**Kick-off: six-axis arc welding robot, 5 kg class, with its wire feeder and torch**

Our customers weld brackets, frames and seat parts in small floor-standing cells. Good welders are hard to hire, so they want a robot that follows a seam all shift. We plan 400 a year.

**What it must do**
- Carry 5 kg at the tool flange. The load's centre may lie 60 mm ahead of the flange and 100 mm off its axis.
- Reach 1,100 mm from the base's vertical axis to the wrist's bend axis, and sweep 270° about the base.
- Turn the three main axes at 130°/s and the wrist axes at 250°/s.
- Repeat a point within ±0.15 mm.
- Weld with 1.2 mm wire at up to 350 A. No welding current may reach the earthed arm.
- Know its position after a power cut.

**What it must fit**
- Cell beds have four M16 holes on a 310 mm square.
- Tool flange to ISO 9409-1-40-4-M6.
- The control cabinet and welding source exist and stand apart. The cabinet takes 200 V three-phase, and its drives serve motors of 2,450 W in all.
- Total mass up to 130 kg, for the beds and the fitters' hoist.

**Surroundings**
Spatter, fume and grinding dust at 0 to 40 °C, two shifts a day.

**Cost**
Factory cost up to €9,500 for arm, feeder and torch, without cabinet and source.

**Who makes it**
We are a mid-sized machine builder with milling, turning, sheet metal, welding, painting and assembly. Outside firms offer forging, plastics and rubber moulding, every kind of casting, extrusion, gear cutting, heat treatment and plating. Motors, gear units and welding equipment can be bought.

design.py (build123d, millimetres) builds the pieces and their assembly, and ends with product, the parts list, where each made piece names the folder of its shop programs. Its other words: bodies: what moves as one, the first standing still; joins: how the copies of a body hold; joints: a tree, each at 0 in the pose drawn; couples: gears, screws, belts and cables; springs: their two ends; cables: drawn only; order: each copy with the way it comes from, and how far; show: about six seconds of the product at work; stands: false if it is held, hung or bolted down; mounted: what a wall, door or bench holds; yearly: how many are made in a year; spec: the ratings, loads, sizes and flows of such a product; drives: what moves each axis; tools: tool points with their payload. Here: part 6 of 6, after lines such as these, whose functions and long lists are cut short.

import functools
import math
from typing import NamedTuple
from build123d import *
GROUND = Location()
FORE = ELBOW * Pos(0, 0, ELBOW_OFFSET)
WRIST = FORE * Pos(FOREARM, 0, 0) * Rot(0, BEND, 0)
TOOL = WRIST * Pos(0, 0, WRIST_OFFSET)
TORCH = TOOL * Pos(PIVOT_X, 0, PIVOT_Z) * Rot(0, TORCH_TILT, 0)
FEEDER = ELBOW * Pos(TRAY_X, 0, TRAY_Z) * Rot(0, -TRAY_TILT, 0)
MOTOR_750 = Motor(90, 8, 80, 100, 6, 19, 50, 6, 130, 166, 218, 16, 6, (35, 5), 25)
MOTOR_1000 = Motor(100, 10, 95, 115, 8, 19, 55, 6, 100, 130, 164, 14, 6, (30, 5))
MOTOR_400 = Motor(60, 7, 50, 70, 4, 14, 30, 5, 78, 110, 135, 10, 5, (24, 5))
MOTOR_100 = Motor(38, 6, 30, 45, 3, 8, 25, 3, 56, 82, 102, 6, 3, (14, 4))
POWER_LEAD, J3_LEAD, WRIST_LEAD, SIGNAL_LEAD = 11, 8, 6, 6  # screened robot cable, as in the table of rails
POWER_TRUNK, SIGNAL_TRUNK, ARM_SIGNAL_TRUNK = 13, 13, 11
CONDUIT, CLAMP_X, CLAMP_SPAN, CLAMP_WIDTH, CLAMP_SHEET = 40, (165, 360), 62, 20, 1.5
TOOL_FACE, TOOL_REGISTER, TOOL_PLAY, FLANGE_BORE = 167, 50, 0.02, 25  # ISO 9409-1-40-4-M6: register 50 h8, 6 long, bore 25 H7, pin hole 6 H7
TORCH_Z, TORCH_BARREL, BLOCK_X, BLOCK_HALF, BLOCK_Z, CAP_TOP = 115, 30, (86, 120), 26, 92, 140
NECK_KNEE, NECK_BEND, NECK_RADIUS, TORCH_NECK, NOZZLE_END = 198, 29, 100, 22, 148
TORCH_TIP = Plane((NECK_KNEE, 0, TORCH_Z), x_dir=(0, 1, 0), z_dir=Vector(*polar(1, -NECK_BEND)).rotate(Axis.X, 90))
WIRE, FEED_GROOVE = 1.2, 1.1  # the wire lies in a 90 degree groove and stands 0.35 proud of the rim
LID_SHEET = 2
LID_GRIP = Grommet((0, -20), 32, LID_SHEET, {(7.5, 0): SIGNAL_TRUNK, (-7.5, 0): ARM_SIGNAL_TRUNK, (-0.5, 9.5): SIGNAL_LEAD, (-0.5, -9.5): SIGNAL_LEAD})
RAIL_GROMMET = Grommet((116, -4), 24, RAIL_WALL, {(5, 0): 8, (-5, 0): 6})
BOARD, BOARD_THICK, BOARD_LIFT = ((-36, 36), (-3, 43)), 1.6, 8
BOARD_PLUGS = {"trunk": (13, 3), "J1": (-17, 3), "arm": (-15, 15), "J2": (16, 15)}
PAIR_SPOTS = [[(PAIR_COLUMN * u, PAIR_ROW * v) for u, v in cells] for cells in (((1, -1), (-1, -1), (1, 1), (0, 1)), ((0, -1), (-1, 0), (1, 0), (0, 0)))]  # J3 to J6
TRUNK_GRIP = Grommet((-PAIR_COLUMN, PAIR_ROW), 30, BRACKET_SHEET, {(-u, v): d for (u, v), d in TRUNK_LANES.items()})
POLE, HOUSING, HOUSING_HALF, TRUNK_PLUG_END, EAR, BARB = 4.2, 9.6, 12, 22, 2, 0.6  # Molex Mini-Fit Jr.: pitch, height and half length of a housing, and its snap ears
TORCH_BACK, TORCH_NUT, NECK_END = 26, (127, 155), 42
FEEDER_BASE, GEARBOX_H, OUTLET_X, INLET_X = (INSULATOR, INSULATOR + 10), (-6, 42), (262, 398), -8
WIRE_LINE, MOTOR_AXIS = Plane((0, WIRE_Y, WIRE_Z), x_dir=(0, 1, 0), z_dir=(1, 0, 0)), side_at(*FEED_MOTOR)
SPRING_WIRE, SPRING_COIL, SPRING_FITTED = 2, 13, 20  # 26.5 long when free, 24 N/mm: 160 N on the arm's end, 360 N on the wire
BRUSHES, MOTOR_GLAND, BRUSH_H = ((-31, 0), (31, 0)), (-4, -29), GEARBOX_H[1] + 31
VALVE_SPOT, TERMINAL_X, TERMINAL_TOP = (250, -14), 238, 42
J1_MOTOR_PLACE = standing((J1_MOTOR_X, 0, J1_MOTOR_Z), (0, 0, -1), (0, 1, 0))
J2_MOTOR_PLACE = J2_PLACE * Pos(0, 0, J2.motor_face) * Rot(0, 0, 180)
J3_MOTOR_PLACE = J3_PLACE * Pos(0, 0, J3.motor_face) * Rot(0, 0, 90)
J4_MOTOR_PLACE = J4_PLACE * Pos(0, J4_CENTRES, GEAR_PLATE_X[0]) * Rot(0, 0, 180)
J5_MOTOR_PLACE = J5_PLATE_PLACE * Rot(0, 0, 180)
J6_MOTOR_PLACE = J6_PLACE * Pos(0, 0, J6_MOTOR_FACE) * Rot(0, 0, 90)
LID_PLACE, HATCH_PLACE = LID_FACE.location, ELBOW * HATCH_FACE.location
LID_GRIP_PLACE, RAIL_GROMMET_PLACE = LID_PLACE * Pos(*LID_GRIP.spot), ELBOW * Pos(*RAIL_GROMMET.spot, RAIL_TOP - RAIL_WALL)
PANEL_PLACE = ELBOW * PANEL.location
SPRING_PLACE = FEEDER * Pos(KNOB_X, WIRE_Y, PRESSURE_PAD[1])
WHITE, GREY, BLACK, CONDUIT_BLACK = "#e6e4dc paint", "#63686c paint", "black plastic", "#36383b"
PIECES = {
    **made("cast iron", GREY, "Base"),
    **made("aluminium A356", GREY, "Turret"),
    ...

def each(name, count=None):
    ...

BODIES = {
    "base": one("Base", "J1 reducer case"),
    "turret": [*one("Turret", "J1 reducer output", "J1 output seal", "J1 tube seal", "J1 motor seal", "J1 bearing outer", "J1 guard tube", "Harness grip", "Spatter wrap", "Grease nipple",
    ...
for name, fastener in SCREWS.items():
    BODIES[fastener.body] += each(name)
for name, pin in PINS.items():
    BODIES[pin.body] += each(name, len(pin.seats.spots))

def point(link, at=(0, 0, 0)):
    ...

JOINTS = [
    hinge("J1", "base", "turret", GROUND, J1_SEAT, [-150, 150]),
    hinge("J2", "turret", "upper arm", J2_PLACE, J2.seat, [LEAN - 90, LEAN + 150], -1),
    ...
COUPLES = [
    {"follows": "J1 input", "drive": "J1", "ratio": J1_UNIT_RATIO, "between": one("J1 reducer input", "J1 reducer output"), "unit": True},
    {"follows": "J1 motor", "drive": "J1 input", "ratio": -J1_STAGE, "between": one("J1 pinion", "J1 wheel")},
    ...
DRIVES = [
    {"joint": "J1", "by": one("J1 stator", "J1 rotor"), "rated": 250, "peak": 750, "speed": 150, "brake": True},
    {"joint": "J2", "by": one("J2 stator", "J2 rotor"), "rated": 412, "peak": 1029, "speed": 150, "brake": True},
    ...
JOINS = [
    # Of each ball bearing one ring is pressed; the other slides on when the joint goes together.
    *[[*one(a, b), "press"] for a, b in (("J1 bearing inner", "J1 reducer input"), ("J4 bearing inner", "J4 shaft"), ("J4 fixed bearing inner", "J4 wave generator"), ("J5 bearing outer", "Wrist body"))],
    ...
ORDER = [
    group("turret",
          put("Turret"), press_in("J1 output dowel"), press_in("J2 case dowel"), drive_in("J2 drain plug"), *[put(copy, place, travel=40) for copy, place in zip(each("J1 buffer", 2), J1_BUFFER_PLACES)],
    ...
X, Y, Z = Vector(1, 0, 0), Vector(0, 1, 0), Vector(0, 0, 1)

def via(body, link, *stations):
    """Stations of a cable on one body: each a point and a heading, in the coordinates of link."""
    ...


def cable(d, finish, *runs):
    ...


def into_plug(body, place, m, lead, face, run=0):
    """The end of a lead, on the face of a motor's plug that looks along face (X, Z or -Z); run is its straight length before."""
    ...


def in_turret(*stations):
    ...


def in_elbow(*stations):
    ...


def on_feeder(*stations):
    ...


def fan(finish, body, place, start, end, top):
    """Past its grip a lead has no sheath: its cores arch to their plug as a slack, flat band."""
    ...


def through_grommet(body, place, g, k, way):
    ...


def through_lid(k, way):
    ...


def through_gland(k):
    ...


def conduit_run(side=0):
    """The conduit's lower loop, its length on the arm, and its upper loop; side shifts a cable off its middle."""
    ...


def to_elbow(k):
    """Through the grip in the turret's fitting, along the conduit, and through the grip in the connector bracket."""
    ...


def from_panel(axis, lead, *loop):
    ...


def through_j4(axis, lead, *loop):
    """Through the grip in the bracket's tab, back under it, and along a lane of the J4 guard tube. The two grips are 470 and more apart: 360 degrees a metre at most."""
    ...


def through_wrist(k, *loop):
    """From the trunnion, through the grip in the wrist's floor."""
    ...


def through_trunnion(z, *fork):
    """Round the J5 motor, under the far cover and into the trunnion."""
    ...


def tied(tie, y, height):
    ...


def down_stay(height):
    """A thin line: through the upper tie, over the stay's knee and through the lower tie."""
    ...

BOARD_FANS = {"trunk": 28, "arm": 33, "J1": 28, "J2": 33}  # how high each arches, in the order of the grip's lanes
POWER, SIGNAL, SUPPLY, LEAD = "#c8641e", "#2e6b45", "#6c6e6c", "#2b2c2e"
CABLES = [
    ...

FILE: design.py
    *[fan(SIGNAL, "turret", LID_PLACE, Vector(LID_GRIP.spot) + Vector(*lane, LID_SHEET + 2), (*BOARD_PLUGS[plug], BOARD_LIFT + BOARD_THICK), top) for lane, (plug, top) in zip(LID_GRIP.lanes, BOARD_FANS.items())],
    cable(ARM_SIGNAL_TRUNK, SIGNAL, through_lid(1, -1), in_turret(((76, 4, 248), (1, -0.6, -0.8))), to_elbow(1)),
    cable(SIGNAL_LEAD, SIGNAL, through_lid(2, -1), in_turret(((40, 20, 320), (0.2, -0.4, 1)), ((45, 23, 368), (-0.1, 0.7, 1))), through_gland(1),
          in_turret(((-64, 103, 420), (-0.9, -0.5, 0.3))), into_plug("turret", J1_MOTOR_PLACE, MOTOR_750, 1, X)),
    cable(SIGNAL_LEAD, SIGNAL, through_lid(3, -1), in_turret(((44, 22, 292), (1, -0.6, 1)), ((75, 13, 319), (1, -0.1, 0.8))), into_plug("turret", J2_MOTOR_PLACE, MOTOR_1000, 1, Z, 87)),
    # the conduit's two loops are of one length with the piece on the arm, and are listed here because they flex
    *[cable(CONDUIT, CONDUIT_BLACK, loop) for loop in conduit_run()[::2]],
    # each trunk branches into four plugs; from the bracket to the motors of J3 to J6, power with brake, then encoder
    *[fan(finish, "elbow", PANEL_PLACE, Vector(TRUNK_GRIP.spot) + Vector(*lane, 2), (*spot, TRUNK_PLUG_END), top) for finish, top, lane, spots in zip((POWER, SIGNAL), (40, 35), TRUNK_GRIP.lanes, PAIR_SPOTS) for spot in spots],
    cable(J3_LEAD, POWER, from_panel(3, 0, ((-35, -21, 98), (0.6, -0.5, -1)), ((-5, 21, 39), (0.1, 1, -0.4))), into_plug("elbow", J3_MOTOR_PLACE, MOTOR_400, 0, Z)),
    cable(SIGNAL_LEAD, SIGNAL, from_panel(3, 1, ((-10, -15, 102), (0.3, -0.7, -1)), ((6, 36, 38), (0.1, 1, -0.2))), into_plug("elbow", J3_MOTOR_PLACE, MOTOR_400, 1, Z, 38)),
    cable(WRIST_LEAD, POWER, from_panel(4, 0, ((23, -14, 131), (0.7, -0.9, 1)), ((55, -23, 149), (1, 0.1, 0.2))), into_plug("elbow", J4_MOTOR_PLACE, MOTOR_100, 0, -Z)),
    cable(SIGNAL_LEAD, SIGNAL, from_panel(4, 1, ((24, -12, 151), (0.8, -1, 0.5))), into_plug("elbow", J4_MOTOR_PLACE, MOTOR_100, 1, -Z)),
    cable(WRIST_LEAD, POWER, through_j4(5, 0, ((-46, 1, 173), (0, -0.7, -0.3)), ((-53, -14, 167), (-0.9, -0.8, -0.3))), via("forearm", FORE, ((368, 2, -2), (1, 0.1, -0.1)), ((385, 13, -4), (0.6, 1, -0.1))), into_plug("forearm", J5_MOTOR_PLACE, MOTOR_100, 0, Z)),
    cable(SIGNAL_LEAD, SIGNAL, through_j4(5, 1, ((-46, -2, 149), (-0.1, -0.7, 0.3)), ((-54, -15, 155), (-1, -0.7, 0.4))), via("forearm", FORE, ((363, 7, 4), (1, 0.4, 0))), into_plug("forearm", J5_MOTOR_PLACE, MOTOR_100, 1, Z)),
    cable(WRIST_LEAD, POWER, through_j4(6, 0, ((-51, -26, 166), (-0.9, -0.1, -0.1))), through_trunnion(-3.4, ((398, 23, -26), (0.4, 1, -0.1)), ((514, 60, -34), (1, -0.3, 0.3)), ((561, 62, -11), (1, -0.7, 0.8))),
          through_wrist(0, ((-13, 11, 3), (-1, -0.8, 0.5))), via("wrist", WRIST, ((-33, 0, 57), (-0.1, -0.2, 1)), ((-25, -3, 78), (1, -0.1, 0.9)), ((-3, -5, 84), (1, 0, -0.2))), into_plug("wrist", J6_MOTOR_PLACE, MOTOR_100, 0, -Z)),

    cable(SIGNAL_LEAD, SIGNAL, through_j4(6, 1, ((-49, -25, 156), (-1, -0.2, 0.1))), through_trunnion(3.4, ((380, 20, 25), (0.4, 1, 0.7)), ((509, 61, 4), (1, 0, -0.1)), ((557, 62, 3), (1, -0.5, 0))),
          through_wrist(1, ((-17, 16, 6), (-1, -0.7, 0.6))), via("wrist", WRIST, ((-33, 8, 51), (-0.4, 0, 1)), ((-34, 7, 66), (0.3, -0.1, 1)), ((-24, 5, 79), (1, -0.1, 0.6))), into_plug("wrist", J6_MOTOR_PLACE, MOTOR_100, 1, -Z)),
    # the torch cable: welding current, gas, wire liner and the collision switch's pair
    cable(33, "#5b5654", via("elbow", FEEDER * WIRE_LINE.location, ((0, 0, OUTLET_X[1]), Z)), in_elbow(((350, 4, 535), (1, -0.25, -0.2)), ((476, -55, 366), (0.42, -0.3, -1))),
          via("forearm", FORE, ((619, -112, 19), (1, 0, -0.8))), via("tool", TORCH, ((-118, -46, 66), (0.8, 0.7, 0.9)), ((TORCH_BACK, 0, TORCH_Z), X))),
    *[cable(2.5, LEAD, via("tool", TORCH, ((100 + x, BLOCK_HALF, 82), Y), ((82 + x, 44, 98), (-1, 0, 0.9)), ((60 + x, 18.4, TORCH_Z), -Y))) for x in (0, 5)],
    cable(7, "#4b4746", on_feeder(((520, 4, 42), (-0.7, -0.3, -1)), ((468, -15, 8), (-1, -0.2, 0.1)), ((418, -25, 44), (-1, -0.1, 0.9)), ((310, -35, 110), -X), ((238, -36, 76), (-0.3, 0, -1)), ((241, -30, TERMINAL_TOP), -Z))),
    # the wire, between the feeder's guides and where it sticks out of the contact tip
    cable(WIRE, "#b9784a", via("tool", TORCH * TORCH_TIP.location, ((0, 0, NOZZLE_END + 2), Z), ((0, 0, NOZZLE_END + 17), Z))),
    cable(WIRE, "#b9784a", via("elbow", FEEDER * WIRE_LINE.location, ((0, 0, INLET_X - 24), Z), ((0, 0, OUTLET_X[0]), Z))),
    # the two branches of the control cable, from the feeder's terminal box through the rail to the socket at its back
    cable(8, LEAD, on_feeder(((OUTLET_X[0], -20, 28), X), ((294, -14, -2), (0, 0.2, -1)), ((267, -5, -48), (-0.8, 0.1, -1))), through_grommet("elbow", RAIL_GROMMET_PLACE, RAIL_GROMMET, 0, -1),
          in_elbow(((112, -3, 236), (-1, 0, -1)), ((80, 0, 226), -X), ((-110, 10, 232), -X), ((-190, 68, 217), (-0.2, 1, 0.7)), ((-173, 87, 266), (0.7, -0.5, 1))), on_feeder(((-18, 32, 16), -Y))),
    cable(6, LEAD, on_feeder(((OUTLET_X[0], -2, 26), X), ((290, 0, 0), -Z), ((256, -2, -44), (-0.8, 0, -1))), through_grommet("elbow", RAIL_GROMMET_PLACE, RAIL_GROMMET, 1, -1),
          in_elbow(((104, -2, 244), (-1, 0.1, -1)), ((80, 4, 236), -X), ((-110, 18, 240), -X), ((-168, 61, 230), (-0.3, 1, 0.6)), ((-157, 76, 275), (0.6, -0.5, 1))), on_feeder(((-6, 32, 16), -Y))),
    cable(5, LEAD, via("elbow", FEEDER * MOTOR_AXIS.location, ((*MOTOR_GLAND, BRUSH_H), Z), ((14, -46, BRUSH_H + 12), (1, -1, 0)), ((56, -55, GEARBOX_H[1] + 34), (1, -0.05, -0.5))), on_feeder(((250, -44, 39), Y))),
    # feeder supplies, which hang from the ties of the cable stay: welding cable, control cable, wire conduit, gas hose
    cable(22, LEAD, on_feeder(((TERMINAL_X + 6, -44, 24), (-1, -0.9, 0)), ((165, -74, 19), -X), ((35, -57, 16), (-1, 0.25, -0.1))), tied(0, -44, 11), via("elbow", GROUND, ((-645, -44, 788), (-1, 0, -0.7))),
          via("turret", GROUND, ((-770, 10, 509), (-0.27, 0, -1))), via("base", GROUND, ((-865, 10, 179), (-0.1, 0, -1)), ((-760, 30, 12), (1, 0.3, 0)))),
    cable(11, "#222325", on_feeder(((70, -22, 44), -X), ((-24, -26, 29), -X)), down_stay(5.5), via("elbow", GROUND, ((-584, -53, 652), (-0.45, 0, -1))),
          via("turret", GROUND, ((-664, 0, 331), (-0.25, 0, -1))), via("base", GROUND, ((-794, 0, 49), (-0.8, 0, -1)), ((-900, 0, 6), -X))),
    cable(22, "#5b5654", via("elbow", FEEDER * WIRE_LINE.location, ((0, 0, INLET_X - 24), -Z)), via("elbow", GROUND, ((-510, 0, 825), (-0.5, -0.7, -1))), tied(1, -33.5, 11), via("elbow", GROUND, ((-548, -34, 678), (-0.1, 0, -1)), ((-522, -40, 600), (0.25, 0, -1))),
          via("turret", GROUND, ((-471, -40, 340), (0.15, 0, -1))), via("base", GROUND, ((-453, -60, 145), (0, -0.3, -1)), ((-520, -200, 12), (-0.6, -1, 0)))),
    cable(10, "#a8402e", on_feeder(((252, -24, TERMINAL_TOP + 14), -Y), ((226, -52, 47), (-1, -0.1, -0.7)), ((150, -51, 16), -X), ((70, -48, 22), (-1, 0.1, 0.2)), ((10, -41, 37), (-1, 0.15, 0.15))), down_stay(16.5), via("elbow", GROUND, ((-604, -64, 652), (-0.45, 0, -1))),
          via("turret", GROUND, ((-703, -30, 351), (-0.25, 0, -1)), ((-749, -30, 142), (-0.1, 0, -1)), ((-718, -30, 78), X), ((-668, -30, 177), (0.4, 0, 1))), via("elbow", GROUND, ((-537, -30, 570), (0.2, 0, 1)), ((-526, -34, 640), (0.2, 0, 1)))),
]


def taught(*angles):
    return {f"J{k + 1}": angle for k, angle in enumerate(angles)}


# A straight fillet weld, 720 long, that crosses in front of the robot; the torch keeps its angle to the work.
SEAM_POINTS = (-20.2, 108, -64.2, 13.8, -18.5, -20), (-11.4, 95.7, -43.2, 11, -29.4, -10), (-2.6, 91.9, -36.8, 8.6, -33.4, 0), (6, 92.7, -38, 6, -33.9, 10), (14.4, 98.4, -47.5, 3.3, -30.8, 20)

product = {
    "name": "Six-axis arc welding robot, 5 kg",
    "yearly": 400,
    "pieces": PIECES,
    "bodies": BODIES,
    "joins": JOINS,
    "joints": JOINTS,
    "couples": COUPLES,
    "drives": DRIVES,
    "tools": [{"on": "Tool flange-1", "at": point(TOOL, (TOOL_FACE, 0, 0)), "payload_kg": 5}],
    "springs": [{"copy": "Pressure spring-1", "from": ["elbow", point(SPRING_PLACE, (0, 0, SPRING_FITTED))], "to": ["pressure arm", point(SPRING_PLACE)]}],
    "cables": CABLES,
    "order": ORDER,
    "show": [
        {"move": taught(-28, 70, -45, -15, 5, -20), "seconds": 1.2},
        {"move": taught(*SEAM_POINTS[0]), "seconds": 0.7},
        *[{"move": {**taught(*angles), "wire feed": 540 * (k + 1)}, "seconds": 0.6, "steady": True} for k, angles in enumerate(SEAM_POINTS[1:])],
        {"move": taught(30, -12, 10, 0, 20, 45), "seconds": 1.4},
        {"move": taught(0, 0, 0, 0, 0, 0), "seconds": 0.6},
    ],
    "stands": False,
    "mounted": ["Base-1", *each("Anchor bolt", 4)],
    "spec": {"grams": 115000, "volts": 200, "watts": 2450, "mates": [["Tool flange-1", "PCD 40"]],
             "flows": [{"of": "shielding gas", "bar": 0.1, "in": point(TORCH, (TORCH_BACK + 3, 0, TORCH_Z)), "out": point(TORCH * TORCH_TIP.location, (6.2, 0, NOZZLE_END - 6)), "bore": 2}]},
}
